We sell magnetic bead kits for purifying DNA and RNA, and small hospital laboratories still work them by hand. We need a bench extractor that runs our kits unattended, 32 samples at a time.

1. Volume: 300 instruments a year. Each will do about 200 runs a year.
2. It takes two of our pre-filled 96 deep-well plates, 127.76 x 85.48 x 44 mm, with V-bottomed wells at 9 mm pitch. A sample uses six neighbouring wells of a row, starting at column 1 or 7. Wells hold 50 to 1000 microlitres.
3. Whatever touches a sample is thrown away after the run. The user changes it without tools.
4. The first and sixth well of every sample are heated. The heating surfaces must go from 25 to 105 °C within 5 minutes.
5. The working space is wiped with 70% ethanol and disinfected with ultraviolet light between runs. No ultraviolet may reach the user, and nothing in the working space may move under power while the door is open.
6. Air leaving the working space is filtered. The user changes the filter without tools.
7. With the door shut it fits within 470 mm in width, depth and height. It weighs no more than 25 kg.
8. It runs on 100 to 240 V through a standard C14 lead and draws no more than 400 W. It needs USB and Ethernet sockets.
9. Opening the door, seating a plate or fitting disposables takes no more than 25 N.
10. Works cost is to stay below 3,000 euros, and tooling for the whole housing below 20,000 euros.
11. The maker is a small instrument workshop that works in sheet metal and milled parts. Two fitters assemble with hand tools and simple gauges.

# The design

**What has to travel: the beads**

Each sample needs six steps in six wells. I could pipette the liquids past a fixed magnet, but 32 channels mean 32 pistons with seals, and up to 1000 microlitres moving over open wells. Moving the beads is simpler. A magnetic rod inside a closed plastic sleeve collects them, carries them to the next well and lets them go when the rod withdraws. Only the sleeve gets wet.

The sleeves come in combs of eight, four combs to a run. At 200 runs on 300 instruments that is 240,000 combs a year, so they are injection moulded in polypropylene. The wall is 0.5 mm. Each rod is a 3 x 60 mm magnet in a stainless tube 3.4 mm across with a 0.15 mm wall. Near the tip the magnet's side lies 1.1 mm from the liquid: 0.05 play, 0.15 tube, 0.4 clearance and 0.5 sleeve. A 25 mm magnet would bring its upper pole into the liquid of a well holding 1000 microlitres, and beads would gather there too. At 60 mm that pole stays 21 mm above the plate.

**Plates still, head moving**

The plates stand side by side, 140 mm between centres. One behind the other, with the drives still at the rear, would add 86 mm to a depth of 415 mm and break the 470 mm limit.

Either the plates or the head must shift 45 mm, five columns. Moving plates would flex the heaters' 32 wires and disturb open liquid. A moving head flexes 14 wires, for two motors and two sensors, so the head moves.

Two frames hang from one carriage: the lower holds the combs, the upper the 32 rods. Both lifts run on one 250 mm MGN15H rail, so one straight edge guides both. The combs go down 54.75 mm, to 0.5 mm above touching the wells. The rods go down 102.55 mm in all and stop 0.7 mm above the sleeves' inner ends. A buffer stops them 0.4 mm further on, before they can pierce the plastic. The yokes point away from each other, so the frames can close to about 6 mm.

Each axis has a NEMA 17 motor with a 10 mm lead screw. At 1 A it gives about 0.33 N m, and with some 57% efficiency 2π x 0.33 x 0.57 / 0.010 = 120 N. That stall force is my load case. At the outermost front rod its levers to that lift's screw are 173 and 103 mm, so the runner sees 21 and 12 N m, 24 together, against a rating of 58.

The carriage runs on a single base rail, which alone would have to resist the frames' forward overhang. A second rail on a steel portal, 295 mm higher, turns a stall's push, 148 mm in front of the base rail, into a force of about 120 x 148 / 295 = 60 N.

The sleeves leave little room for error. At the top of a well's round part the gap is 0.65 mm a side. Sideways, plate play takes 0.32 and comb play 0.2, which leaves little more than 0.1 mm for everything else. With the plate in a corner of its nest almost nothing is left. So each lift has two dowels at each of its four joints, and the plate locator is tightened only after the rods have been lowered into a gauge plate in each nest.

**Heating wells that are never quite in place**

The heated wells lie in columns 1, 6, 7 and 12 of each plate. One rigid block would either lift a plate off its ledges or leave an air gap. I use eight separate aluminium strips with cups to the wells' cone, each floating 0.5 mm either way on two springs. The springs give 0.255 N/mm x 5 mm x 2 = 2.5 N, about 2 N after the strip's weight. Four ball plungers hold a centred plate down with about 13 N against some 8 N from its four strips.

Each strip has a sensor and a 22 W cartridge with a thermal fuse in series. Strip and cartridge store about 36 J/K, so 80 K takes 36 x 80 / 22 = 131 s before losses.

**A chamber to wipe and irradiate**

Liner, rear wall and deck are 304 sheet. Silicone gaskets close the gaps round the strips. The door pane is tinted polycarbonate, which stops UVC. The lifts must reach in through the rear wall, so a shutter travels with the carriage, and a matt black cover behind its slot traps light and air. Two reed switches sense the door: one feeds the relay for drives and lamp, the other breaks the lamp's return. The relay and the board's fuses aren't in the model yet.

A blower on the roof draws chamber air through a HEPA cassette and sends it out at the rear. Two thumb screws hold the cassette, reached from inside the chamber.

For loading, both lifts park 7 mm above home. A plate must rise 14 mm to leave the nest, and then has 7.5 mm to spare under the sleeves. Combs slide into T-slots from the front, and a sprung pip clicks into the frame.

**Made in hundreds**

The tooling limit decides the housing. A steel injection mould for a hood 417 mm wide would use up the whole sum. Hood, skirt and fascia are therefore polyurethane cast in soft tools, with 4 mm main walls. Castings scatter, so the M4 screws that hold the hood to the base pass through 5.5 mm holes.

The base is 6 mm aluminium plate, 2.3 kg. The same plate in steel weighs 6.8 kg and would take the instrument from 21 to 25.5 kg, over the limit. Frames, yokes, slides and carriage parts are milled from 6061, because their holes must agree; only the lift blocks are anodised. Chamber sheets, rear panel, portal and brackets are laser-cut, and folded where needed, which needs no tooling. Motors, rails, screen, blower, lamps and the 24 V supply are bought.

**From the base upward**

Base rail and portal go on the bottom plate first, then the carriage with its lifts and motors. A picked shim fills the gap over the portal's runner. Shutter, rear wall, heaters, deck and locator follow, then the frames, and the locator is set to the gauge plates. Next come liner, duct and blower, then the skirt and the hood with its screen. The rear panel carries supply and board and is wired through the service opening. The door goes on last.

**Against the brief**

- Samples: the number is met, four rows of eight. In 50 microlitres the sleeve dips about 3.3 mm; with 1000 the level stays about 13 mm below the rim. Whether every sleeve runs free in its well is to be tested.
- Disposables: met. Only combs and plates touch liquid, and both change by hand.
- Heating in 5 minutes: to be tested. The sum gives a little over 2 minutes without losses.
- Wiping: the sheets lie open to a cloth; whether the strips' 7.8 mm cups come clean is to be tested. Disinfection: not shown. The frames shade the deck from the lamp, so the dose there must be measured. Ultraviolet leakage and the door interlock: to be tested.
- Filtered air: to be tested; I expect 4 to 6 l/s. The tool-free filter change is met by two thumb screws, but the rod frame must be run down before the door is opened; at loading height it bars the way.
- Size: met, 417 x 415 x 426 mm over the mains switch. Mass: met, 21 kg.
- Power: met, rated 350 W of the 400. Heaters 176, blower, lamps and screen 27 and three motors at 1 A 72 make 275 W, or 324 from 100 to 240 V mains at 85% efficiency. The C14 inlet, USB and Ethernet sockets are fitted.
- Hand forces: to be tested. I estimate 12 N for the door, 6 N for a comb and 21 N for a plate.
- Volume: the processes suit 300 a year. Works cost and tooling: not costed; both need quotes before release.
- Assembly: hand tools do for the screwed joints. Clinch nuts need a press and the rods' tips a laser; whichever the workshop lacks, that work must be bought in.

Weak spots still open: the 0.1 mm left round the sleeves is small, and shrinks to almost nothing with a plate in the corner of its nest. The tolerances must be summed, and the sleeves made slimmer if they don't fit.  With the power off, only friction and the motors' detent torque hold the lifts, which needs a test, and brakes if they sink. The chamber is not airtight and relies on inward flow. The board's fuses and the drives are reached only by taking off the rear panel. A stall at a frame's front row pulls on the four M3 screws behind it with 120 x 78.5 / 3.25 = 2,900 N; at a corner one screw takes most of that and may yield, as A2-70 does at about 2,260 N. The frames must become thicker at the yoke, or the motor current lower. The portal's feet may also twist in a stall and let the column's top give by about a millimetre; a test must show whether they need gussets.

design.py (build123d, millimetres) builds the pieces and their assembly, and ends with product, the parts list, where each made piece names the folder of its shop programs. Its other words: bodies: what moves as one, the first standing still; joins: how the copies of a body hold; joints: a tree, each at 0 in the pose drawn; after: joints that move first; holds_by: the pair that keeps a setting, or hand, or load; lifts_off: kept on by its weight, or free to be pulled out; stops: copies that meet at the end of a range; couples: gears, screws, belts and cables; followers: pushed along until they touch; springs: their two ends; cables: drawn only; order: each copy with the way it comes from, and how far; show: about six seconds of the product at work; comes_out: pulls right out; pushed: stays until it is moved on; bends: pressed aside as the other moves; in_place: wound, tied or threaded where it sits; limbs: a latch, tab or flap that bends as part of its piece; yearly: how many are made in a year; spec: the ratings, loads, sizes and flows of such a product; aside: pushed off its place meanwhile. Part 1 of 3:

FILE: design.py
import math
from collections import namedtuple

from build123d import *


# Housing
WIDTH, HEIGHT, REAR, TOP, WALL = 417, 426, 381, 424, 4
FOOT_H, SKIRT_TOP, SEAM = 18, 60, 0.5
CORNER, FRONT_R, REAR_R = (205, 46), 28, 34
RECESS, RECESS_Y, KINK_Z = 176, (12, 21), (249, 277)
OPENING, OPENING_Z = 166, (103, 278)
PORT_Y, PORT_Z, PORT_PITCH = 312, 303, 19
FASCIA_Z, NOSE, FASCIA_TILT = 301.5, (-29, 307), 8
SCREEN_X, SCREEN_UP, SCREEN_W, SCREEN_H = 74, 57.5, 156, 87
BASE_Z, BASE_T, BASE_Y = 38.5, 6, (17.5, 374)
FLOOR = BASE_Z + BASE_T
FEET = [(x, y) for x in (-170, 170) for y in (32, 345)]
PANEL_T, PANEL_X, PANEL_TOP, PANEL_Y, HATCH_X = 1.5, 168, 410, REAR - 2, 152  # the rear panel lies in a rebate round the service opening
PORT_PLATE, INSERT_D, INSERT_L, FLOAT_HOLE = (60, 100), 5.6, 8, 5.5  # the hood's screws have wide holes, for the casting's scatter

# Door, measured from its hinge axis as it lies open
HINGE_X, HINGE_Y, HINGE_Z, HINGE_L, KNUCKLE = 123, 13, 41.5, 54, 25
DOOR_W, DOOR_L, DOOR_T, DOOR_FACE, TAIL, DROOP = 350, 257, 6, -3.5, 14, 2
DOOR_BACK, PANE_T, LEAF_T = DOOR_FACE - DOOR_T, 3, 2.5
HANDLE_FROM, HANDLE_WEB, HANDLE_TOP, CATCH, MAGNET_SEAT = 210, 223, 8, 245.5, (6.1, 2.2)
REED_X, REED_OFFSET = (-130, -70), 7  # two channels; each magnet stands under one blade of its reed

# Chamber and labware: SBS plate, SBS nest, wells 96
LINER, ROOF, BACK, DECK, DECK_T, DECK_GAP = 167, 325, 148, 102, 1.5, 1.5
PLATE_L, PLATE_W, PLATE_H, PLATE_Z, PLATE_FLANGE = 127.76, 85.48, 44, 104.5, 2.4
NEST_L, NEST_W, NEST_X, NEST_Y, LOCATOR_H, LEDGE = 128.4, 86.2, (-70, 70), 84, 16.5, 5
PLUNGER_D, PLUNGER_L, BALL_D, BALL_STROKE, BALL_ANGLE = 5, 7, 4, 1, 40  # four balls bear on each plate's flange at this angle, and hold it down with 13 N
PLUNGER_SEAT, PITCH = 4.98, 9
ROWS = [(k - 3.5) * PITCH for k in range(8)]
HEATED = [x + (column - 6.5) * PITCH for x in NEST_X for column in (1, 6, 7, 12)]
BANKS = [(1,), (2, 3), (4,), (5,), (6, 7), (8,)]  # the strips that share a gasket
CUP_Z, CUP_D, CUP_CONE, WELL_D = 106.5, 7.8, 118, 7.4
PIN_GAP, PIN_H, RELIEF_D, NEST_R, LEAD_IN_R = (4, 3), 3.5, 6, 3.2, 1.2
STRIP_W, STRIP_L, STRIP_R, STRIP_Z, STRIP_TOP = 8, 74, 2.2, 83, 112
PROBES = {"Heating element": (5, 60, 14), "Cut-out": (4, 12, 8), "Heater sensor": (3, 12, 3)}  # diameter, length and height in the strip
GIVE, TRAY_T, POCKET, SHOULDER_D = 0.5, 9, 6, 4  # a seated plate holds each strip in the middle of its travel
TRAY_TOP = STRIP_Z - GIVE
TRAY_Z, SEAT_Z = TRAY_TOP - TRAY_T, TRAY_TOP - POCKET
SPRING_D, SPRING_WIRE, SPRING_FREE = 6, 0.4, 11.5  # two press each strip against its wells with 2 N
GASKET_STEPS, WEB_T = ((4, 0.6), (3.2, 2), (0.6, 2.6)), 0.5  # foot, wall and collar: how far out from the strip, and how high on the deck
POSTS, POST_D = [(x, y) for x in (-140.5, 0, 140.5) for y in (34.5, 125)], 12
UV_AT, LED_AT, UV_L, LED_L = (0, 44, ROOF), (-45, 61, ROOF), 228, 180
FILTER_AT, FILTER_L, FILTER_W, FILTER_H, PLENUM_H, DUCT_T = (50, 99), 200, 60, 20, 22, 3
FAN_X, FAN_R, FAN_H, OUTLET_X, OUTLET_Y = 45, 44, 33, (-12, 44), 51  # from the filter's middle; the outlet from the blower's
LAMP_HOLE, LOOM_HOLE, GROMMET_D, LOOM_D = (-150, 58, ROOF), (-148, BACK, 72), 12, 25  # for cables
PLUG_X, PLUG_Z = [SCREEN_X + 16 * k for k in range(5)], 402  # the screen's plugs

# Frames, rods and combs; x runs from the middle of the carriage
CARRIAGE_X, LANES = -22.5, (-97, -43, 43, 97)
FRAME_T, COMB_TOP, COMB_FRONT, ROD_BOTTOM, ROD_FRAME_W = 6.5, 214, 42, 268.5, 205
YOKE_Y, YOKE_T, YOKE_H, SLIDE_T, SLIDE_X = 131, 8, 22.5, 7, (-17, 30)
SLIDE_Y = YOKE_Y + YOKE_T
ROD_D, ROD_L, ROD_TOP, BEAD_D, BEAD_H = 3.4, 56.5, 6, 7, 2.5
ROD_WALL, ROD_TIP, ROD_END_R, MAGNET_D, MAGNET_L = 0.15, 1.2, 0.6, 3, 60  # the magnet fills the tube, so that its upper pole stays above the wells
FLANGE_Z, FLANGE_W, FLANGE_T, FLANGE_END, TAB_Y, TIP_Z = 209, 12.6, 1.5, 122, (22, 36), 163
SLOT_W, SLOT_H, NECK_W, FLARE, DETENT_Y, TONGUE_W = 13, 1.8, 7, 0.8, 45, 6
DETENT_D, PIP_H, PIP_PRESS = 1.6, 1, 0.35  # the comb's pip is drawn so far into the rim of its seat, where the tongue presses with 1.5 N
SLEEVE_R, SLEEVE_END_R, SLEEVE_WALL = (2.6, 3), 2.1, 0.5
ROD_SEAT, SLOT_END = 3.43, FLANGE_END - SLOT_W / 2
COMB_STROKE, COMB_TOUCH, COMB_STOP = 54.75, 55.25, 56.5  # working depth; sleeves on the wells' bottoms, where zero is taught; stop pin
ENGAGE, BUFFER, LOADING, ROD_OVER, TRAVERSE = 47.8, 48.2, 7, 9, (-8, 48)  # rods in the sleeves, and their stop; both lifts parked for loading, and the rods' stop
ROD_STROKE = COMB_STROKE + ENGAGE

# Drives
LEAD, SCREW_D, SCREW_X, SCREW_Y, RAIL_Y, TRAVERSE_Z = 10, 10, 6, (175, 225), 200, 92
PLATE_T, COLUMN_X, COLUMN_Y, HEAD_Z, BRACKET_X = 8, (32, 42), (152, 256), 354, 95
LIFT_X, LIFT_Y, LIFT_H, LIFT_Z = (-15.5, 16), (SLIDE_Y + SLIDE_T, 240), 35, (174, 292.5)
PLATE_X, SLOT_Z, SHIM_T, STOP_L = (-30, 45), (114, 338), 1, 28
DOWEL_D, DOWEL_L, TIGHT, SLIP = 3, 8, 2.98, 3.02
BLOCK_X, GUIDE_Y, PORTAL_X, PORTAL_Y, STEEL_T = 15, 280, 174, (260, 298), 3
Rail = namedtuple("Rail", "w h pitch block_w block_l block_h across along tapped")
MGN12, MGN15 = Rail(12, 8, 25, 27, 34.7, 13, 20, 15, 3.5), Rail(15, 10, 40, 32, 58.8, 16, 25, 25, 4)
CARRIAGE_Z, PORTAL_Z = FLOOR + MGN15.block_h, HEAD_Z - SHIM_T - MGN12.block_h
COLUMN_Z = CARRIAGE_Z + PLATE_T

# Electrics
BOARD_L, BOARD_W, BOARD_T, STANDOFF = 200, 110, 1.6, 10
BOARD_HOLES = [(x, y) for x in (-95, 0, 95) for y in (-50, 50)]
SOCKETS = {"supply": (93, -31), **{f"heater {k + 1}": (-75 + 20 * k + 10 * (k > 3), -48) for k in range(8)},
           "comb motor": (-78, 48), "rod motor": (-48, 48), "traverse motor": (-18, 48), "comb home": (14, 48), "rod home": (29, 48),
           "traverse home": (44, 48), "screen": (61, 48), "door": (76, 48), "fan": (90, 34), "UV": (-90, 4), "LED": (-90, -14)}
PIN_PITCH = dict.fromkeys(SOCKETS, 2.5) | {"UV": 3.96, "door": 2}  # JST XH; the UV lamp has a VH and the door a PH, so that their plugs fit no other socket
SUPPLY_AT, INLET_AT, EARTH_AT, BOND_AT = (-40, 128), (115, 110), (115, 170), (145, 330, FLOOR)

# The toggle inside the bought mains switch, measured from the rocker's pivot
ROCKER_AT, THROW, STEM_W, STEM_L = (-14, 1), 18, 4.4, 11
TOGGLE_D, TOGGLE_L, COIL_SEAT, COIL_WIRE, COIL_FREE, COIL_FITTED = 2.8, 7, 2, 0.4, 7, 5.5  # the plunger, and the spring that presses it on the blade with 3.9 N
BLADE_L, BLADE_W, BLADE_H, BLADE_T, BLADE_TILT, CONTACT_Y = 7.6, 4, 4.5, 0.5, 8, 2.5
TOGGLE_ARM = COIL_SEAT + COIL_FITTED + TOGGLE_L - TOGGLE_D / 2
FULCRUM = (TOGGLE_ARM * math.cos(math.radians(THROW / 2 + BLADE_TILT)) + TOGGLE_D / 2 + BLADE_T) / math.cos(math.radians(BLADE_TILT))

# Which way a head or a local z looks
UP, DOWN, FORE, AFT, LEFT, RIGHT = Rot(), Rot(180, 0, 0), Rot(90, 0, 0), Rot(-90, 0, 0), Rot(0, -90, 0), Rot(0, 90, 0)
HANG = (Align.CENTER, Align.CENTER, Align.MAX)
STAND = (Align.CENTER, Align.CENTER, Align.MIN)
CUT = Mode.SUBTRACT


def grid(xs, ys, zs, way=UP):
    return [Pos(x, y, z) * way for x in xs for y in ys for z in zs]


def on(places, spots):
    return [place * spot for place in places for spot in spots]


def square(a, b, z, way=UP):
    return grid((-a / 2, a / 2), (-b / 2, b / 2), [z], way)


CARRIAGE = Pos(CARRIAGE_X, 0, 0)
DOOR = Pos(0, HINGE_Y, HINGE_Z) * Rot(DROOP, 0, 0)
FACE = Pos(0, *NOSE) * Rot(90 - FASCIA_TILT, 0, 0)
SCREEN = FACE * Pos(SCREEN_X, SCREEN_UP)
BOARD = Pos(-30, PANEL_Y + PANEL_T - STANDOFF, 270) * FORE
LIFTS = [CARRIAGE * Pos(0, 0, z) for z in LIFT_Z]
YOKES = [CARRIAGE * Pos(0, 0, COMB_TOP) * Rot(0, 180, 0), CARRIAGE * Pos(0, 0, ROD_BOTTOM)]
HINGES = [Pos(x, HINGE_Y, HINGE_Z) for x in (-HINGE_X, HINGE_X)]
STRIPS = [Pos(x, NEST_Y, STRIP_Z) for x in HEATED]
GASKETS = [Pos(sum(HEATED[k - 1] for k in bank) / len(bank), NEST_Y) for bank in BANKS]
PROBE_SEATS = {name: on(STRIPS, [Pos(0, STRIP_L / 2, z) * AFT]) for name, (_, _, z) in PROBES.items()}
PLUNGERS = [Pos(x + s * NEST_L / 2, NEST_Y + y + 4 * s, PLATE_Z + PLATE_FLANGE + BALL_D / 2 * math.sin(math.radians(BALL_ANGLE))) * way
            for x in NEST_X for s, way in ((-1, RIGHT), (1, LEFT)) for y in (-25, 25)]  # staggered, so that they pass each other in the middle bar
BALL_IN = BALL_D / 2 * math.cos(math.radians(BALL_ANGLE)) - (NEST_L - PLATE_L) / 2  # the ball's centre behind the nest's wall
FILTER, DUCT = Pos(*FILTER_AT, ROOF), Pos(*FILTER_AT, ROOF + 1)
FAN = DUCT * Pos(FAN_X, 0, PLENUM_H)
EXHAUST = FAN * Pos(sum(OUTLET_X) / 2, PANEL_Y - FILTER_AT[1], FAN_H / 2)
REEDS = [Pos(x, HINGE_Y - 4, FASCIA_Z + WALL) for x in REED_X]
MOTORS = [*(CARRIAGE * Pos(SCREW_X, y, HEAD_Z + PLATE_T) * DOWN for y in SCREW_Y), Pos(BRACKET_X + STEEL_T, RAIL_Y, TRAVERSE_Z) * LEFT]
NUT_SEATS = [Pos(SCREW_X, y, 0) * Rot(0, 0, turn) * DOWN for y, turn in zip(SCREW_Y, (45, -45))]
NUTS = [*(lift * seat for lift, seat in zip(LIFTS, NUT_SEATS)), CARRIAGE * Pos(COLUMN_X[1], RAIL_Y, TRAVERSE_Z) * RIGHT]
BLOCKS = [*(lift * Pos(COLUMN_X[0], RAIL_Y, LIFT_H / 2) * LEFT for lift in LIFTS), CARRIAGE * Pos(BLOCK_X, GUIDE_Y, PORTAL_Z)]
LONG_BLOCK = CARRIAGE * Pos(BLOCK_X, RAIL_Y, FLOOR)
RAILS = [CARRIAGE * Pos(COLUMN_X[0], RAIL_Y, 226.5) * LEFT, Pos(15, GUIDE_Y, PORTAL_Z), Pos(10, RAIL_Y, FLOOR)]
RAIL_HOLES = range(-100, 101, MGN15.pitch), (-50, 0, 50), (-60, 20, 60)
LIFT_FLAG = Pos(26, LIFT_Y[1], LIFT_H / 2) * AFT * Rot(0, 0, 180)
FLAGS = [*(lift * LIFT_FLAG for lift in LIFTS), CARRIAGE * Pos(sum(COLUMN_X) / 2, COLUMN_Y[1], FLOOR + 6) * AFT * Rot(0, 0, -90)]
SENSORS = [*(lift * Pos(COLUMN_X[0], LIFT_Y[1] + 0.5, LIFT_H / 2 + 5) * LEFT for lift in LIFTS), CARRIAGE * Pos(COLUMN_X[0] - 6.5, COLUMN_Y[1] + 0.5, FLOOR)]
LEAD_HOLES = on(SENSORS[:2], [Pos(-14, 4)])
PINS = [*(CARRIAGE * Pos(x + end + math.copysign(3, end), 235, BASE_Z) for x, end in zip(PLATE_X, TRAVERSE)),  # they meet the carriage plate and the lift blocks, never a runner
        *(CARRIAGE * Pos(COLUMN_X[1] - 1, 160, z) * LEFT for z in (LIFT_Z[0] - COMB_STOP - 3, LIFT_Z[1] + LIFT_H + ROD_OVER + 3))]
DOWELS = {  # each is pressed into the piece behind, and looks toward the one that it locates
    "runner": on(LIFTS, grid([LIFT_X[1]], [RAIL_Y + (MGN15.block_w + DOWEL_D) / 2], (4, LIFT_H - 4), RIGHT)),  # a datum edge for the runner's side
    "slide": on(LIFTS, [Pos(x, LIFT_Y[0], z) * FORE for x, z in ((-11, 15.5), (12, 4))]),
    "yoke": on(YOKES, grid((-12, 12), [SLIDE_Y], [18], FORE)),
    "frame": on(YOKES, grid((-60, 60), [YOKE_Y], [FRAME_T / 2], FORE)),
}
PORTS = [Pos(WIDTH / 2 - WALL, PORT_Y, PORT_Z + (1.5 - k) * PORT_PITCH) * RIGHT for k in range(4)]
INLET = Pos(INLET_AT[0], PANEL_Y + PANEL_T, INLET_AT[1]) * AFT
ROCKER = INLET * Pos(0, *ROCKER_AT)
STEM, BLADE = ROCKER * Rot(-THROW / 2, 0, 0) * DOWN, ROCKER * Pos(0, 0, -FULCRUM) * Rot(BLADE_TILT, 0, 0)
SUPPLY = Pos(SUPPLY_AT[0], PANEL_Y, SUPPLY_AT[1]) * FORE
EARTH = Pos(EARTH_AT[0], PANEL_Y + PANEL_T, EARTH_AT[1]) * FORE
LUGS = [*on([EARTH], grid([0], [0], (2, 6, 6.8))), Pos(BOND_AT) * Pos(0, 0, 0.5)]  # the mains earth lies first, under a nut of its own
WASHERS, EARTH_NUTS = [*on([EARTH], grid([0], [0], (PANEL_T, 7.6))), Pos(BOND_AT)], on([EARTH], grid([0], [0], (2.8, 8.1)))
GROMMETS = [Pos(LAMP_HOLE), Pos(LOOM_HOLE) * AFT]
CLIPS = [CARRIAGE * Pos(-20, 270, HEAD_Z + PLATE_T), Pos(-125, GUIDE_Y, PORTAL_Z)]
RODS = [CARRIAGE * Pos(x, NEST_Y + y, ROD_BOTTOM) for x in LANES for y in ROWS]

# Every set of screws: standard, diameter, length, and where the heads bear. The same list drills and taps the pieces.
# Those of the heaters, the drives and both lifts are set with thread locker
Screws = namedtuple("Screws", "kind d length spots")
CAP, BUTTON, SUNK, PAN, SHOULDER, THUMB = "ISO4762", "ISO7380", "ISO10642", "TAPPING", "shoulder screw", "knurled thumb screw"
SCREWS = {
    "Hood screw": Screws(BUTTON, 4, 12, grid((-197, 197), (70, 245), [BASE_Z], DOWN)),
    "Fascia screw": Screws(PAN, 3.5, 16, grid((-164, 164), [RECESS_Y[1] + WALL], [365], AFT) + grid([-50], [RECESS_Y[1] + WALL], (355, 405), AFT)),
    "Screen screw": Screws(PAN, 2.9, 9.5, on([SCREEN], square(176, 80, -14.5, DOWN))),
    "Hinge screw": Screws(BUTTON, 3, 8, on(HINGES, grid((-18, 0, 18), [11], [FLOOR + LEAF_T - HINGE_Z]))),
    "Leaf screw": Screws(BUTTON, 3, 6, on([DOOR * Pos(x, 0) for x in (-HINGE_X, HINGE_X)], grid((-18, 0, 18), [-11], [DOOR_BACK - LEAF_T], DOWN))),
    "Handle screw": Screws(SUNK, 3, 8, on([DOOR], grid((-150, 0, 150), [-216.5], [DOOR_BACK - 3.5], DOWN))),
    "Post screw": Screws(CAP, 3, 14, [Pos(x, y, BASE_Z) * DOWN for x, y in POSTS]),
    "Locator screw": Screws(CAP, 3, 45, [Pos(x, y, DECK + LOCATOR_H - 4.5) for x, y in POSTS]),  # tightened with a gauge plate in each nest and the rods lowered into it
    "Strip screw": Screws(SHOULDER, 3, 5, on(STRIPS, grid([0], (-2 * PITCH, 2 * PITCH), [0], DOWN))),
    "Liner screw": Screws(BUTTON, 4, 6, grid((-179, 179), (50, 130), [FLOOR + 1])),
    "Wall screw": Screws(BUTTON, 4, 6, grid((-155, 155), [BACK + 11], [FLOOR + 1])),
    "Roof screw": Screws(BUTTON, 4, 6, grid((-154, 154), [BACK - 10], [ROOF + 2])),
    "Fan screw": Screws(PAN, 3.5, 13, [FAN * Pos(47 * s, -18 * s, 3) for s in (-1, 1)]),
    "Duct screw": Screws(BUTTON, 4, 8, on([DUCT], square(FILTER_L + 16, 40, DUCT_T))),
    "Filter screw": Screws(THUMB, 4, 25, on([FILTER], grid((8 - FILTER_L / 2, FILTER_L / 2 - 8), [0], [-FILTER_H], DOWN))),  # undone by hand in the chamber
    "Lamp screw": Screws(BUTTON, 3, 6, on([Pos(UV_AT), Pos(LED_AT)], grid((-70, 70), [0], [1]))),
    "Frame screw": Screws(CAP, 3, 14, on(YOKES, grid((-72, -20, 20, 72), [YOKE_Y - 8], [FRAME_T / 2], FORE))),
    "Yoke screw": Screws(CAP, 4, 10, on(YOKES, [Pos(x, YOKE_Y + 4, z) * FORE for x, z in ((-9.5, 9.5), (0, 15), (9.5, 9.5))])),
    "Slide screw": Screws(CAP, 3, 14, on(LIFTS, grid((-9, 3), [SLIDE_Y], [8], FORE))),
    "Buffer screw": Screws(CAP, 3, 40, [LIFTS[1] * Pos(-3, LIFT_Y[0] + 5.5, LIFT_H - 3.5)]),
    "Lift screw": Screws(CAP, 3, 35, on(BLOCKS[:2], square(MGN15.along, MGN15.across, COLUMN_X[0] - LIFT_X[0]))),
    "Guide screw": Screws(CAP, 3, 8, on(BLOCKS[2:], square(MGN12.along, MGN12.across, MGN12.block_h + 5))),
    "Carriage screw": Screws(CAP, 3, 8, on([LONG_BLOCK], square(MGN15.along, MGN15.across, MGN15.block_h + 5))),
    "Column screw": Screws(CAP, 5, 20, on([CARRIAGE], grid([sum(COLUMN_X) / 2], (165, 235), [CARRIAGE_Z], DOWN))),
    "Head screw": Screws(CAP, 5, 20, on([CARRIAGE], grid([sum(COLUMN_X) / 2], (175, 235), [HEAD_Z + PLATE_T]))),
    "Lift rail screw": Screws(CAP, 3, 14, on(RAILS[:1], grid(RAIL_HOLES[0], [0], [MGN15.h - 4.5]))),
    "Guide rail screw": Screws(CAP, 3, 8, on(RAILS[1:2], grid(RAIL_HOLES[1], [0], [MGN12.h - 4.5]))),
    "Base rail screw": Screws(CAP, 3, 10, on(RAILS[2:], grid(RAIL_HOLES[2], [0], [MGN15.h - 4.5]))),
    "Motor screw": Screws(CAP, 3, 8, on(MOTORS[:2], square(31, 31, 4.5))),  # NEMA 17
    "Traverse screw": Screws(CAP, 3, 6, on(MOTORS[2:], square(31, 31, STEEL_T))),  # NEMA 17
    "Nut screw": Screws(CAP, 3, 10, on(NUTS, grid([0], (-9.5, 9.5), [3.5]))),  # the nuts float 0.5, and are tightened when run up to their motors
    "Flag screw": Screws(BUTTON, 3, 6, on(FLAGS, grid((25, 35), [0], [1]))),
    "Sensor screw": Screws(CAP, 3, 8, on(SENSORS, grid([0], (-9.5, 9.5), [3]))),
    "Shutter screw": Screws(BUTTON, 3, 6, on([CARRIAGE], grid((-1, 35), [COLUMN_Y[0]], (CARRIAGE_Z + PLATE_T / 2, HEAD_Z + PLATE_T / 2), FORE))),
    "Cover screw": Screws(BUTTON, 3, 6, on([CARRIAGE], grid([PLATE_X[0] - 1], [170], (CARRIAGE_Z + PLATE_T / 2, HEAD_Z + PLATE_T / 2), LEFT)
                                           + grid([sum(COLUMN_X) / 2], [COLUMN_Y[1] + 1], (130, 270), AFT))),
    "Clip screw": Screws(BUTTON, 3, 6, on(CLIPS, [Pos(10, 0, 1.5)])),
    "Portal screw": Screws(CAP, 5, 8, grid((-PORTAL_X - 16, PORTAL_X + 16), (PORTAL_Y[0] + 8, PORTAL_Y[1] - 8), [FLOOR + STEEL_T])),
    "Bracket screw": Screws(CAP, 5, 8, grid([BRACKET_X + 22], (RAIL_Y - 27, RAIL_Y + 27), [FLOOR + STEEL_T])),  # beside the motor
    "Panel screw": Screws(BUTTON, 4, 8, grid((7 - PANEL_X, PANEL_X - 7), [PANEL_Y + PANEL_T], (75, 235, 400), AFT)),
    "Supply screw": Screws(BUTTON, 4, 6, on([SUPPLY], square(150, 50, -PANEL_T, DOWN))),
    "Earth screw": Screws(CAP, 4, 6, [LUGS[3] * Pos(0, 0, 0.8)]),
    "Board screw": Screws(BUTTON, 3, 6, [BOARD * Pos(x, y, BOARD_T) for x, y in BOARD_HOLES]),
}
THREAD_PITCH, CLEARANCE, CLINCH_HOLE, STANDOFF_D = {3: 0.5, 4: 0.7, 5: 0.8}, {2.9: 3.4, 3: 3.4, 3.5: 4, 4: 4.5, 4.2: 4.5, 5: 5.5}, 5.4, 4.2
CLINCHES = [*on(SCREWS["Duct screw"].spots, [Pos(0, 0, -DUCT_T - 1) * DOWN]), *on(SCREWS["Roof screw"].spots, [Pos(0, 0, -2) * DOWN]),
            *on(SCREWS["Filter screw"].spots, [Pos(0, 0, -FILTER_H - 1) * DOWN])]
INSERTS = [*on(SCREWS["Hood screw"].spots, [Pos(0, 0, -BASE_T)]), *on(SCREWS["Panel screw"].spots, [Pos(0, 0, -PANEL_T)])]
SPRINGS = on(SCREWS["Strip screw"].spots, [Pos(0, 0, STRIP_Z - SEAT_Z) * DOWN])
STANDOFFS = [BOARD * Pos(x, y, -STANDOFF) for x, y in BOARD_HOLES]


# Features that many pieces share. "place" is where the piece stands, if it is not built in the product's frame.
def block(xs, ys, zs, mode=Mode.ADD):
    with Locations((min(xs), min(ys), min(zs))):
        Box(max(xs) - min(xs), max(ys) - min(ys), max(zs) - min(zs), align=Align.MIN, mode=mode)


def bore(spots, d, depth, place=UP, align=HANG):
    with Locations(*on([place.inverse()], spots)):
        Cylinder(d / 2, depth, align=align, mode=CUT)


def clear(*names, place=UP, sunk=0):
    for s in map(SCREWS.get, names):
        bore(s.spots, CLEARANCE[s.d], s.length, place)
        if sunk:
            bore(s.spots, 1.5 * s.d + 2, sunk, place, STAND)


def tap(*names, place=UP, through=False):
    """Tapped 1.5 pitches past the screw's tip and drilled 2 further, or right through; a pilot hole for a tapping screw."""
    for s in map(SCREWS.get, names):
        if s.kind == PAN:
            bore(s.spots, round(0.8 * s.d, 1), s.length + 1, place)
        else:
            bore(s.spots, s.d, s.length + (6 if through else 1.5 * THREAD_PITCH[s.d]), place)
            bore(s.spots, s.d - THREAD_PITCH[s.d], s.length + 3.5 * THREAD_PITCH[s.d], place)


def ream(name, d, place=UP, through=False):
    """A dowel's seat: tight behind the joint, or a slip fit before it."""
    for size, depth in ((d, DOWEL_L if through else DOWEL_L / 2 + 0.2), (DOWEL_D - 0.2, DOWEL_L / 2 + 0.8)):
        bore(DOWELS[name], size, depth, place, HANG if d == TIGHT else STAND)


def outline(*points):
    """A polygon whose corners (x, y, radius) are rounded."""
    with BuildSketch() as sketch:
        Polygon(*[p[:2] for p in points], align=None)
        for x, y, radius in (p for p in points if len(p) > 2):
            fillet(sketch.vertices().sort_by_distance((x, y, 0))[0], radius)
    return sketch.face()


def mirrored(*points):
    return outline(*points, *[(-p[0], *p[1:]) for p in reversed(points)])


def prism(face, axis, span, mode=Mode.ADD):
    """Extrudes an outline in y, z along X; in x, z along Y; in x, y along Z."""
    plane, way = {"X": (Plane.YZ, Vector(1, 0, 0)), "Y": (Plane.XZ, Vector(0, 1, 0)), "Z": (Plane.XY, Vector(0, 0, 1))}[axis]
    extrude(Pos(way * span[0]) * (plane * face), span[1] - span[0], dir=way, mode=mode)


def rounded(us, vs, radius):
    return outline((us[0], vs[0], radius), (us[1], vs[0], radius), (us[1], vs[1], radius), (us[0], vs[1], radius))


def folded(t, *points):
    """The section of a sheet about its middle line, bent to an inner radius of one thickness."""
    with BuildSketch() as sketch:
        with BuildLine():
            FilletPolyline(*points, radius=1.5 * t)
        trace(line_width=t)
    return sketch.face()


def plan(inset=0):
    with BuildSketch() as sketch:
        add(mirrored((CORNER[0], 0, FRONT_R), (WIDTH / 2, CORNER[1]), (WIDTH / 2, REAR, REAR_R)))
        if inset:
            offset(amount=-inset)
    return sketch.face()


def recess(back, z0, z1):
    """The side view of the door recess, with its kinked wall set back."""
    low, high = (y + back for y in RECESS_Y)
    return outline((0, z0), (low, z0), (low, KINK_Z[0]), (high, KINK_Z[1]), (high, z1), (0, z1))


# Housing
def make_hood():
    with BuildPart() as p:
        prism(plan(), "Z", (SKIRT_TOP, TOP))
        fillet(p.edges().group_by(Axis.Z)[-1], 2)
        prism(plan(WALL), "Z", (SKIRT_TOP, TOP - WALL), CUT)
        prism(recess(WALL, SKIRT_TOP, TOP - WALL), "X", (-RECESS - WALL, RECESS + WALL))
        prism(recess(0, SKIRT_TOP, TOP), "X", (-RECESS, RECESS), CUT)
        block((SEAM - RECESS, RECESS - SEAM), (RECESS_Y[0], RECESS_Y[0] + WALL), (BASE_Z, SKIRT_TOP))
        prism(recess(0.5, 57.5, 291), "X", (-169, 169), CUT)  # shallow field round the opening
        prism(rounded((-OPENING, OPENING), OPENING_Z, 5), "Y", (0, 30), CUT)
        with Locations(*HINGES):
            Box(HINGE_L + 2, 10, 12, mode=CUT)
        prism(rounded((PORT_Y - 19, PORT_Y + 19), (PORT_Z - 39, PORT_Z + 39), 4), "X", (200, WIDTH), CUT)
        block((-PANEL_X - 3, PANEL_X + 3), (PANEL_Y - 11, PANEL_Y), (SKIRT_TOP, TOP - WALL))  # rim of the service opening
        prism(rounded((-HATCH_X, HATCH_X), (0, PANEL_TOP - 15), 8), "Y", (PANEL_Y - 11, REAR), CUT)
        prism(rounded((-PANEL_X - 1.5, PANEL_X + 1.5), (0, PANEL_TOP + 1.5), 5), "Y", (PANEL_Y, REAR), CUT)
        bore([Pos(0, RECESS_Y[1], HINGE_Z + CATCH) * FORE], 6.2, 3)
        prism(rounded((PLUG_X[0] - 14, PLUG_X[-1] + 12), (PLUG_Z - 14, PLUG_Z + 12), 4), "Y", (RECESS_Y[1], RECESS_Y[1] + WALL), CUT)  # the screen's plugs stand through it
        for x, y, _ in (spot.position for spot in SCREWS["Hood screw"].spots):  # pillars that stiffen the sides and take the screws
            block((x - 6, x + 6), (y - 5, y + 5), (FLOOR, TOP - WALL))
            block((x, math.copysign(WIDTH / 2 - WALL, x)), (y - 2, y + 2), (SKIRT_TOP, TOP - WALL))
        side, (long, high) = WIDTH / 2 - WALL, PORT_PLATE
        for s in (-1, 1):  # grooved ribs back the port plate against a plug's push
            block((side - 5, side), (PORT_Y + s * (long / 2 - 4), PORT_Y + s * (long / 2 + 4)), (PORT_Z - high / 2, TOP - WALL))
        block((side - PANEL_T - 0.4, side), (PORT_Y - long / 2 - 0.5, PORT_Y + long / 2 + 0.5), (PORT_Z - high / 2, PORT_Z + high / 2), CUT)
        bore(INSERTS, INSERT_D + 0.1, INSERT_L)
        clear("Fascia screw")
    return p.part


def make_skirt():
    with BuildPart() as p:
        prism(plan(), "Z", (FOOT_H, SKIRT_TOP))
        prism(plan(WALL), "Z", (FOOT_H + 5, SKIRT_TOP), CUT)
        block((-RECESS - WALL, RECESS + WALL), (0, RECESS_Y[0] + WALL), (FOOT_H, SKIRT_TOP))
        block((-RECESS, RECESS), (0, RECESS_Y[0] + WALL), (FOOT_H + 5, SKIRT_TOP), CUT)
        block((-RECESS, RECESS), (0, RECESS_Y[0]), (FOOT_H, SKIRT_TOP), CUT)
        prism(rounded((-150, 150), (55, REAR - 40), 10), "Z", (0, BASE_Z), CUT)
        with Locations(*[(x, y, FOOT_H) for x, y in FEET]):
            Cylinder(5, BASE_Z - FOOT_H, align=STAND)
            Hole(CLEARANCE[5] / 2)
        bore(SCREWS["Hood screw"].spots, 10, 25, align=STAND)  # for the screwdriver
    return p.part


def fascia_casting():
    half, back, slope = RECESS - SEAM, RECESS_Y[1], math.tan(math.radians(FASCIA_TILT))
    face_y = lambda z: NOSE[0] + (z - NOSE[1]) * slope
    with BuildPart() as p:
        prism(outline((back, FASCIA_Z), (NOSE[0] + 5, FASCIA_Z), NOSE, (face_y(HEIGHT), HEIGHT, 3), (back, HEIGHT)), "X", (-half, half))
        chamfer([e for e in p.edges() if abs(abs(e.center().X) - half) < 0.01 and e.center().Y < back - 1 and e.center().Z > FASCIA_Z + 1], 1.5)
        bevel = outline((NOSE[0] + 5, FASCIA_Z), (face_y(313), 313), (NOSE[0] - 5, FASCIA_Z))  # deeper left of the screen
        prism(bevel, "X", (-RECESS, -50), CUT)
        extrude(Plane.YZ.offset(-50) * bevel, 40, dir=(30, -2, -6), mode=CUT)
        prism(outline((back, FASCIA_Z + WALL), (NOSE[0] + 8, FASCIA_Z + WALL), (face_y(313) + WALL, 313), (face_y(HEIGHT - WALL) + WALL, HEIGHT - WALL), (back, HEIGHT - WALL)), "X", (WALL - half, half - WALL), CUT)
        for x, _, z in (spot.position for spot in SCREWS["Fascia screw"].spots):
            with Locations(Pos(x, back, z) * AFT):
                Cylinder(4.5, back - face_y(z) - 2, align=HANG)
        with BuildSketch(*on(SCREWS["Screen screw"].spots, [Pos(0, 0, -1.5)])):  # bosses for the screen
            Circle(4)
        extrude(amount=10, dir=(0, -1, 0))
        with BuildSketch(SCREEN):
            Rectangle(SCREEN_W + 4, SCREEN_H + 4)
        extrude(amount=-2, taper=45, mode=CUT)
        with Locations(SCREEN):
            Box(SCREEN_W, SCREEN_H, 2.5 * WALL, mode=CUT)
        tap("Fascia screw")
    return p.part


def make_fascia():
    with BuildPart() as p:
        add(fascia_casting())
        tap("Screen screw")
    return p.part


def make_bottom_plate():
    with BuildPart() as p:
        prism(mirrored((186, BASE_Y[0], 3), (203.5, 48, 3), (203.5, 350, 3), (182, BASE_Y[1], 3)), "Z", (BASE_Z, FLOOR))
        bore([Pos(x, y, FLOOR) for x, y in FEET], 5, BASE_T)
        bore(PINS[:2], 6, BASE_T, align=STAND)
        bore(SCREWS["Hood screw"].spots, FLOAT_HOLE, BASE_T)
        clear("Post screw")
        tap("Hinge screw", "Liner screw", "Wall screw", "Base rail screw", "Sensor screw", "Portal screw", "Bracket screw", "Earth screw", through=True)
    return p.part


def make_rear_panel():  # comes off from outside with the supply and the board, and is laid down on their looms
    with BuildPart() as p:
        prism(rounded((-PANEL_X, PANEL_X), (SKIRT_TOP + 1, PANEL_TOP), 4), "Y", (PANEL_Y, PANEL_Y + PANEL_T))
        with Locations(INLET):
            Box(27.5, 47.5, 10, mode=CUT)
        with BuildSketch(Plane.XZ.offset(-PANEL_Y)):
            with Locations((-48, 365)), GridLocations(12, 1, 16, 1), Locations(Rot(0, 0, 90)):
                SlotOverall(40, 4)
            with Locations((EXHAUST.position.X, EXHAUST.position.Z)), GridLocations(8, 1, 7, 1), Locations(Rot(0, 0, 90)):  # over the duct's mouth
                SlotOverall(FAN_H, 5.5)
            with Locations((-65, 200)), GridLocations(50, 10, 3, 2):  # all vents lie in the lift cover's shadow
                SlotOverall(40, 4)
        extrude(amount=-PANEL_T, mode=CUT)
        bore(STANDOFFS, STANDOFF_D, PANEL_T, align=STAND)
        bore([EARTH], 4, PANEL_T, align=STAND)
        bore(SCREWS["Panel screw"].spots, FLOAT_HOLE, PANEL_T)
        clear("Supply screw")
    return p.part


def make_port_plate():  # rides in the hood, so that the ports' leads stay with the screen
    long, high = PORT_PLATE
    with BuildPart() as p:
        prism(rounded((PORT_Y - long / 2, PORT_Y + long / 2), (PORT_Z - high / 2, PORT_Z + high / 2), 3), "X", (WIDTH / 2 - WALL - PANEL_T, WIDTH / 2 - WALL))
        with Locations(*PORTS):
            Box(14.6, 19.3, 10, mode=CUT)  # keystone opening
    return p.part


# Door
def make_door_frame():
    inner, outer = HINGE_X - HINGE_L / 2 - 1, HINGE_X + HINGE_L / 2 + 1
    with BuildPart() as p:
        prism(mirrored((inner, TAIL, 2), (inner, -4, 3.5), (outer, -4, 3.5), (outer, 3, 2), (DOOR_W / 2, 3, 2), (DOOR_W / 2, 0.5 - HANDLE_WEB, 1)), "Z", (DOOR_BACK, DOOR_FACE))
        prism(rounded((-162, 162), (-200, -27), 8), "Z", (DOOR_BACK, DOOR_FACE), CUT)
        chamfer(p.faces().sort_by(Axis.Z)[-1].inner_wires()[0].edges(), 1)
        tap("Handle screw", place=DOOR, through=True)
        tap("Leaf screw", place=DOOR)
    return p.part


def make_pane():
    with BuildPart() as p:
        prism(rounded((0.5 - DOOR_W / 2, DOOR_W / 2 - 0.5), (0.5 - HANDLE_FROM, -18), 2), "Z", (DOOR_BACK - PANE_T, DOOR_BACK))
    return p.part


HANDLE_SECTION = [(-HANDLE_FROM, DOOR_BACK), (-HANDLE_WEB, DOOR_BACK), (-237, HANDLE_TOP, 3), (-DOOR_L, HANDLE_TOP, 3), (-DOOR_L, -13, 2), (-244, -13, 1),
                  (-244, -10, 1), (3 - DOOR_L, -10, 1), (3 - DOOR_L, HANDLE_TOP - 3, 1), (-238.5, HANDLE_TOP - 3, 1), (-224, -13, 2), (-HANDLE_FROM, -13, 1)]


def make_handle():
    with BuildPart() as p:
        prism(outline(*HANDLE_SECTION), "X", (-DOOR_W / 2, DOOR_W / 2))
        bore([Pos(0, -CATCH, HANDLE_TOP)], *MAGNET_SEAT)  # its floor sets the magnet 0.2 below the face
        with Locations(*on([DOOR.inverse()], SCREWS["Handle screw"].spots)):
            CounterSinkHole(1.7, 3.4, 4, 90)
    return p.part


# Chamber
def make_liner():
    x, foot, roof = LINER + 0.5, FLOOR + 0.5, ROOF + 0.5
    with BuildPart() as p:
        prism(folded(1, (-186, foot), (-x, foot), (-x, roof), (x, roof), (x, foot), (186, foot)), "Y", (0, BACK))
        prism(recess(WALL + 0.5, FLOOR, TOP), "X", (-186, 186), CUT)
        block((-186, 186), (0, 40), (FLOOR, FLOOR + 6), CUT)
        with BuildSketch(Plane.XY.offset(ROOF)):  # grille over the filter
            with Locations(FILTER_AT), GridLocations(43, 1, 4, 1):
                RectangleRounded(39, FILTER_W - 14, 3)
            with Locations((0, BACK)):  # the rods' lift block rises through the roof
                RectangleRounded(100, 10, 2)
        extrude(amount=1, mode=CUT)
        bore(CLINCHES, CLINCH_HOLE, 1)
        bore(GROMMETS[:1], GROMMET_D, 1, align=STAND)
        clear("Liner screw", "Lamp screw")
    return p.part


def make_rear_wall():
    with BuildPart() as p:
        prism(folded(1, (BACK + 18, FLOOR + 0.5), (BACK + 0.5, FLOOR + 0.5), (BACK + 0.5, ROOF + 1.5), (BACK - 18, ROOF + 1.5)), "X", (-LINER - 1, LINER + 1))
        block((-140, 140), (BACK - 18, BACK + 1), (ROOF - 2, ROOF + 2), CUT)  # leaves two tabs on the roof
        block((-138, 138), (BACK, BACK + 1), (ROOF - 2, SLOT_Z[1] + 6))
        prism(rounded((-91, 91), (SLOT_Z[0], ROOF), 2), "Y", (BACK, BACK + 1), CUT)
        prism(rounded((-50, 50), SLOT_Z, 2), "Y", (BACK, BACK + 1), CUT)
        bore(GROMMETS[1:], LOOM_D, 1, align=STAND)
        clear("Wall screw", "Roof screw")
    return p.part


def make_duct():  # a plenum over the filter carries the blower, and leads its air out through the rear panel
    half_l, half_w, end = FILTER_L / 2, FILTER_W / 2, PANEL_Y - 2 - FILTER_AT[1]
    left, right = FAN_X + OUTLET_X[0] - 0.3, FAN_X + OUTLET_X[1] + 0.3
    with BuildPart() as p:
        prism(rounded((-half_l - 14, half_l + 14), (-half_w, half_w), 4), "Z", (0, DUCT_T))
        prism(rounded((-half_l - 1, half_l + 1), (-half_w, half_w), 6), "Z", (0, PLENUM_H))
        block((left - DUCT_T, right + DUCT_T), (0, end), (PLENUM_H - DUCT_T, PLENUM_H))
        block((left - DUCT_T, right + DUCT_T), (FAN_R + 1, end), (PLENUM_H, PLENUM_H + FAN_H + 0.5 + DUCT_T))
        block((left, right), (FAN_R, end), (PLENUM_H, PLENUM_H + FAN_H + 0.5), CUT)
        prism(rounded((DUCT_T - half_l - 1, half_l + 1 - DUCT_T), (DUCT_T - half_w, half_w - DUCT_T), 3), "Z", (0, PLENUM_H - DUCT_T), CUT)
        with Locations(*on([DUCT.inverse()], SCREWS["Fan screw"].spots)), Locations((0, 0, -3)):
            Cylinder(4.5, 14, align=HANG)
        bore([FAN], FILTER_W - 8, DUCT_T, DUCT)
        tap("Fan screw", place=DUCT)
        clear("Duct screw", place=DUCT)
    return p.part


def chamber_plan(inset, radius):
    return rounded((inset - LINER, LINER - inset), (RECESS_Y[0] + WALL + inset, BACK - inset), radius)


def bank_plan(count, grow=0):
    """The outline round so many strips side by side."""
    half_w, half_l = (STRIP_W + (count - 1) * PITCH) / 2 + grow, STRIP_L / 2 + grow
    return rounded((-half_w, half_w), (-half_l, half_l), STRIP_R + grow)


def make_deck():
    with BuildPart() as p:
        prism(chamber_plan(DECK_GAP, 1), "Z", (DECK - DECK_T, DECK))
        for place, bank in zip(GASKETS, BANKS):
            prism(place * bank_plan(len(bank), 0.5), "Z", (DECK - DECK_T, DECK), CUT)
        clear("Locator screw")
    return p.part


def gasket_outside(count):
    """Foot, wall and collar, before the underside and the strips' openings are cut."""
    with BuildPart() as p:
        for out, high in GASKET_STEPS:
            prism(bank_plan(count, out), "Z", (DECK, DECK + high))
        fillet(p.faces().filter_by(Axis.Z).sort_by(Axis.Z)[2].outer_wire().edges(), 0.4)
    return p.part


def make_gasket(count):  # the foot is bonded on the deck and the collar on the strip; the web between them flexes with 0.8 N at the ends of the strip's travel
    _, (out, high), (_, top) = GASKET_STEPS
    with BuildPart() as p:
        add(gasket_outside(count))
        prism(bank_plan(count, out - WEB_T), "Z", (DECK, DECK + high - WEB_T), CUT)
        for k in range(count):
            prism(Pos((k - (count - 1) / 2) * PITCH, 0) * bank_plan(1, -0.1), "Z", (DECK, DECK + top), CUT)
    return p.part


def locator_outline(ledge, radius):
    with BuildSketch() as s:
        add(rounded((-147, 147), (28, 135), 2))
        with Locations(*[(x, NEST_Y) for x in NEST_X]):
            RectangleRounded(NEST_L - 2 * ledge, NEST_W, radius, mode=CUT)
            with Locations((0, -NEST_W / 2)):
                Rectangle(NEST_L - 2 * LEDGE, 30, mode=CUT)  # open in front, between the posts
        fillet([v for v in s.vertices() if v.Y < 29 and abs(v.X) < 140], 2)
    return s.face()


def reliefs():
    return on([Pos(x, NEST_Y) for x in NEST_X], square(NEST_L - 2.8, NEST_W - 5, DECK + LOCATOR_H))


def make_locator():
    top = DECK + LOCATOR_H
    with BuildPart() as p:
        prism(locator_outline(0, LEAD_IN_R), "Z", (DECK, top))
        chamfer(p.edges().group_by(Axis.Z)[-1], 0.8)  # lead-in
        prism(locator_outline(LEDGE, NEST_R), "Z", (DECK, PLATE_Z))  # ledges under the plates' ends
        bore(reliefs(), RELIEF_D, top - PLATE_Z)
        bore(PLUNGERS, PLUNGER_SEAT, PLUNGER_L + 0.5)
        bore([Pos(x - 5.5 * PITCH, 131, top) for x in NEST_X], 2.5, 0.5)  # a dot marks A1
        clear("Locator screw", sunk=5)
    return p.part


def make_post():
    with BuildPart() as p:
        Cylinder(POST_D / 2, TRAY_Z - FLOOR, align=STAND)
        tap("Post screw", "Locator screw", place=Pos(*POSTS[0], FLOOR))
    return p.part


def make_spring():
    with BuildPart() as p:
        Cylinder(SPRING_D / 2, STRIP_Z - SEAT_Z, align=STAND)
        Hole(SPRING_D / 2 - SPRING_WIRE)
    return p.part

def make_heater_tray():
    with BuildPart() as p:
        prism(rounded((-149, 149), (26, 133), 5), "Z", (TRAY_Z, TRAY_TOP))
        bore(SPRINGS, SPRING_D + 0.7, POCKET, align=STAND)
        bore(SPRINGS, SHOULDER_D + 0.2, TRAY_T)
        clear("Locator screw")
    return p.part


def cupped(d, tip, top):
    """A round hole or body with the cone of a well's bottom."""
    rim = tip + d / 2 / math.tan(math.radians(CUP_CONE / 2))
    return Solid.revolve(Plane.XZ * outline((0, tip), (d / 2, rim), (d / 2, top), (0, top)), 360, Axis.Z)


def make_heater_strip():
    high = STRIP_TOP - STRIP_Z
    with BuildPart() as p:
        prism(bank_plan(1), "Z", (0, high))
        with Locations(*grid([0], ROWS, [0])):
            add(cupped(CUP_D, CUP_Z - STRIP_Z, high), mode=CUT)
        with Locations(*grid([0], ROWS, [high])):  # slots leave four pins round each well
            Box(STRIP_W, PIN_GAP[0], PIN_H, align=HANG, mode=CUT)
        block((-PIN_GAP[1] / 2, PIN_GAP[1] / 2), (-STRIP_L, STRIP_L), (high - PIN_H, high), CUT)
        for name, (d, length, _) in PROBES.items():  # set in thermal cement, below the deck
            bore(PROBE_SEATS[name][:1], d + 0.1, length, STRIPS[0])
        tap("Strip screw", place=STRIPS[0])
    return p.part


# Frames and rods
def windows(spans):
    for xs in ((LANES[0] + 9, LANES[1] - 9), (LANES[1] + 9, LANES[2] - 9), (LANES[2] + 9, LANES[3] - 9)):
        for ys in spans:
            prism(rounded(xs, ys, 4), "Z", (0, FRAME_T), CUT)


def make_rod_frame():
    with BuildPart() as p:
        prism(rounded((-ROD_FRAME_W / 2, ROD_FRAME_W / 2), (46, YOKE_Y), 2), "Z", (0, FRAME_T))
        windows([(53, YOKE_Y - 8)])
        bore(RODS, ROD_SEAT, FRAME_T, YOKES[1], STAND)
        ream("frame", SLIP, YOKES[1], through=True)
        clear("Frame screw", place=YOKES[1])
    return p.part


def make_comb_frame():  # built upside down, as its yoke is
    floor = COMB_TOP - FLANGE_Z
    with BuildPart() as p:
        prism(rounded((-107, 107), (COMB_FRONT, YOKE_Y), 2), "Z", (0, FRAME_T))
        windows([(49, 82), (88, YOKE_Y - 8)])
        for w, y0, z0, z1 in ((SLOT_W, 30, floor - SLOT_H, floor), (NECK_W, 30, floor - SLOT_H, FRAME_T), (NECK_W, NEST_Y + ROWS[0], 0, FRAME_T)):
            with BuildSketch(Plane.XY.offset(z0)):  # T-slots for the combs, open above for the rods
                with Locations(*[(x, (y0 + SLOT_END) / 2) for x in LANES]):
                    SlotCenterToCenter(SLOT_END - y0, w, rotation=90)
            extrude(amount=z1 - z0, mode=CUT)
        with BuildSketch(*grid(LANES, [COMB_FRONT], [floor - SLOT_H / 2], FORE)):  # flared mouths
            SlotOverall(SLOT_W + 2 * FLARE, SLOT_H + 2 * FLARE)
        extrude(amount=-FLARE - 0.3, taper=45, mode=CUT)
        ream("frame", SLIP, YOKES[0], through=True)
        bore(grid(LANES, [DETENT_Y], [FRAME_T]), DETENT_D, FRAME_T)  # takes the comb's pip
        clear("Frame screw", place=YOKES[0])
    return p.part


def make_yoke():
    with BuildPart() as p:
        prism(mirrored((ROD_FRAME_W / 2, 0), (ROD_FRAME_W / 2, FRAME_T, 2), (20.5, YOKE_H, 5)), "Y", (YOKE_Y, SLIDE_Y))
        for s in (-1, 1):
            prism(outline((s * 16.5, 7, 2.2), (s * 16.5, 18.5, 2.2), (s * 76, 7, 2.2)), "Y", (YOKE_Y, SLIDE_Y), CUT)
        ream("yoke", SLIP, YOKES[1])
        ream("frame", TIGHT, YOKES[1], through=True)
        clear("Yoke screw", place=YOKES[1], sunk=4)
        tap("Frame screw", place=YOKES[1], through=True)
    return p.part


def slide(*points):
    with BuildPart() as p:
        prism(outline(*points), "Y", (SLIDE_Y, SLIDE_Y + SLIDE_T))
        ream("slide", SLIP, CARRIAGE)
        ream("yoke", TIGHT, CARRIAGE, through=True)
        tap("Yoke screw", place=CARRIAGE, through=True)
        clear("Slide screw", place=CARRIAGE)
    return p.part


def make_comb_slide():
    left, right = SLIDE_X
    low = DECK + COMB_STOP + 1.5
    return slide((left, low, 2), (right, low, 2), (right, 220.5, 2), (15, 220.5, 2), (15, COMB_TOP - 1, 3.5), (left, COMB_TOP - 1, 2))


def make_rod_slide():
    left, right = SLIDE_X
    return slide((left, ROD_BOTTOM + 3, 2), (right, ROD_BOTTOM + 3, 2), (right, 312, 2), (left, 312, 2))


def make_rod():  # a thin tube; adhesive closes its top
    with BuildPart() as p:
        with BuildSketch(Plane.XY.offset(ROD_TOP)):
            Circle(ROD_D / 2)
            Circle(ROD_D / 2 - ROD_WALL, mode=CUT)
        extrude(amount=ROD_TIP - ROD_L - ROD_TOP)
    return p.part


def make_rod_tip():  # a drawn cup, which seals the magnet in
    r = ROD_D / 2
    with BuildPart() as p:
        revolve(Plane.XZ * outline((0, 0), (r, 0, ROD_END_R), (r, ROD_TIP), (r - ROD_WALL, ROD_TIP), (r - ROD_WALL, ROD_WALL, ROD_END_R - ROD_WALL), (0, ROD_WALL)), Axis.Z)
    return p.part


def sleeve(wall):
    top, (tip, mouth) = FLANGE_Z + FLANGE_T, (r - wall for r in SLEEVE_R)
    return Solid.revolve(Plane.XZ * outline((0, TIP_Z + wall), (tip, TIP_Z + wall, SLEEVE_END_R - wall), (mouth, top - 1), (mouth + wall, top), (0, top)), 360, Axis.Z)  # its mouth leads the rod in


def comb_outside():
    """The comb before its sleeves, tab and tongue are cored out."""
    top = FLANGE_Z + FLANGE_T
    with BuildPart() as p:
        prism(mirrored((FLANGE_W / 2, TAB_Y[1] - 1), (FLANGE_W / 2, FLANGE_END, FLANGE_W / 2 - 0.1)), "Z", (FLANGE_Z, top))
        prism(outline((FLANGE_END - 3, FLANGE_Z), (FLANGE_END, FLANGE_Z), (FLANGE_END, FLANGE_Z + 0.6)), "X", (-FLANGE_W, FLANGE_W), CUT)  # tapered nose
        extrude(Pos(0, 0, top) * rounded((-7, 7), (TAB_Y[0], TAB_Y[1]), 1), 5.5, dir=(0, 0, -1), taper=2)
        with Locations(*grid([0], [NEST_Y + y for y in ROWS], [0])):
            add(sleeve(0))
    return p.part


def make_tip_comb():
    top, pip_r = FLANGE_Z + FLANGE_T, DETENT_D / 2 + SLOT_H - FLANGE_T + PIP_PRESS
    with BuildPart() as p:
        add(comb_outside())
        with Locations(*grid([0], [NEST_Y + y for y in ROWS], [0])):
            add(sleeve(SLEEVE_WALL), mode=CUT)
        extrude(Pos(0, 0, top) * rounded((-5.6, 5.6), (TAB_Y[0] - 5, TAB_Y[1] - 1.5), 0.5), 4, dir=(0, 0, -1), taper=2, mode=CUT)  # thumb hollow
        prism(outline((TAB_Y[0], top - 2), (TAB_Y[0] + 6, top - 2), (TAB_Y[0] + 9, top), (TAB_Y[0], top)), "X", (-FLANGE_W, FLANGE_W), CUT)  # the tab steps down in front
        prism(mirrored((TONGUE_W / 2 + 1, TAB_Y[1]), (TONGUE_W / 2 + 1, DETENT_Y + 2.8)), "Z", (FLANGE_Z, top), CUT)
        prism(mirrored((TONGUE_W / 2, TAB_Y[1]), (TONGUE_W / 2, DETENT_Y + 1.7)), "Z", (FLANGE_Z, top))  # spring tongue: its pip clicks into the frame and holds the flange down
        with Locations((0, DETENT_Y, top)):
            Cone(pip_r, pip_r - PIP_H, PIP_H, align=STAND)
    return p.part


# Carriage and drives
def make_lift_block():
    with BuildPart() as p:
        block(LIFT_X, LIFT_Y, (0, LIFT_H))
        bore(NUT_SEATS, 14, LIFT_H)
        bore(on(NUT_SEATS, grid([0], (-9.5, 9.5), [0])), 3, 7.25)
        bore(on(NUT_SEATS, grid([0], (-9.5, 9.5), [0])), 2.5, 8.25)
        ream("runner", TIGHT, LIFTS[1])
        ream("slide", TIGHT, LIFTS[1])
        tap("Slide screw", "Flag screw", place=LIFTS[1])
        clear("Lift screw", place=LIFTS[1])
        clear("Buffer screw", place=LIFTS[1], sunk=4)
    return p.part


def make_buffer():  # meets the comb's lift block just before the rods would touch the sleeves' ends
    with BuildPart() as p:
        block((-13, 7), (LIFT_Y[0] + 0.5, LIFT_Y[0] + 10.5), (LIFT_Z[0] + LIFT_H + BUFFER - LIFT_Z[1], 0))
        tap("Buffer screw", place=LIFTS[1])
    return p.part


def make_carriage_plate():
    with BuildPart() as p:
        prism(rounded(PLATE_X, (COLUMN_Y[0] + 1, COLUMN_Y[1] - 1), 2), "Z", (CARRIAGE_Z, COLUMN_Z))
        clear("Carriage screw", place=CARRIAGE, sunk=3)
        clear("Column screw", place=CARRIAGE)
        tap("Shutter screw", "Cover screw", place=CARRIAGE)
    return p.part


def make_column():
    with BuildPart() as p:
        block(COLUMN_X, COLUMN_Y, (COLUMN_Z, HEAD_Z))
        bore(NUTS[2:], 14, 10, CARRIAGE)
        bore(on(PINS[2:], [Pos(0, 0, -1)]), 6, 10, CARRIAGE, STAND)
        bore(LEAD_HOLES, 12, 10, CARRIAGE)  # the sensors' plugs pass
        bore([Pos(sum(COLUMN_X) / 2, COLUMN_Y[0], 143) * FORE], 3.4, 8)
        tap("Lift rail screw", "Nut screw", "Sensor screw", place=CARRIAGE, through=True)
        tap("Column screw", "Head screw", "Flag screw", "Cover screw", place=CARRIAGE)
    return p.part


def make_motor_plate():
    with BuildPart() as p:
        prism(rounded(PLATE_X, (COLUMN_Y[0] + 1, GUIDE_Y + 17), 2), "Z", (HEAD_Z, HEAD_Z + PLATE_T))
        bore(MOTORS[:2], 22.2, PLATE_T, CARRIAGE, STAND)
        clear("Motor screw", "Guide screw", place=CARRIAGE, sunk=4)
        clear("Head screw", place=CARRIAGE)
        tap("Shutter screw", "Cover screw", place=CARRIAGE)
        tap("Clip screw", place=CARRIAGE, through=True)
    return p.part


def make_shutter():
    with BuildPart() as p:
        low, high, wing = CARRIAGE_Z - 1, HEAD_Z + PLATE_T + 2, SLOT_Z[1] + 4  # its corners are cut away for the heaters' loom and the duct
        prism(outline((-90, low, 3), (126, low, 3), (126, wing, 3), (52, wing, 2), (52, high, 3), (-119, high, 3), (-119, 100, 3), (-90, 100, 2)), "Y", (COLUMN_Y[0], COLUMN_Y[0] + 1))
        block((-24, COLUMN_X[1]), (COLUMN_Y[0], COLUMN_Y[0] + 1), SLOT_Z, CUT)
        block((COLUMN_X[0] - 0.5, COLUMN_X[1] + 0.2), (COLUMN_Y[0], COLUMN_Y[0] + 1), (COLUMN_Z - 0.5, HEAD_Z + 0.5), CUT)
        clear("Shutter screw", place=CARRIAGE)
    return p.part


def make_lift_cover():  # shuts the lifts in behind the shutter's slot: a black trap for the UV, and no way for air
    x, front, back = PLATE_X[0] - 0.5, COLUMN_Y[0] + 1.3, COLUMN_Y[1] + 0.5
    with BuildPart() as p:
        prism(folded(1, (x, front), (x, back), (COLUMN_X[1], back)), "Z", (COLUMN_Z + 0.3, HEAD_Z - 0.3))
        block((x - 0.5, x + 0.5), (front, back - 6), (COLUMN_Z, HEAD_Z + PLATE_T))  # laps the motor plate
        block((x - 0.5, x + 0.5), (front, RAIL_Y), (CARRIAGE_Z, COLUMN_Z))
        block((COLUMN_X[0] - 0.5, COLUMN_X[1]), (back - 1, back + 1), (COLUMN_Z, 91), CUT)  # for the traverse's flag
        clear("Cover screw", place=CARRIAGE)
    return p.part


def make_shim():  # picked at assembly, 0.2 to 2 thick, to fill the gap over the guide's runner
    with BuildPart() as p:
        prism(rounded((-12, 12), (-14.5, 14.5), 2), "Z", (MGN12.block_h, MGN12.block_h + SHIM_T))
        clear("Guide screw", place=BLOCKS[2])
    return p.part
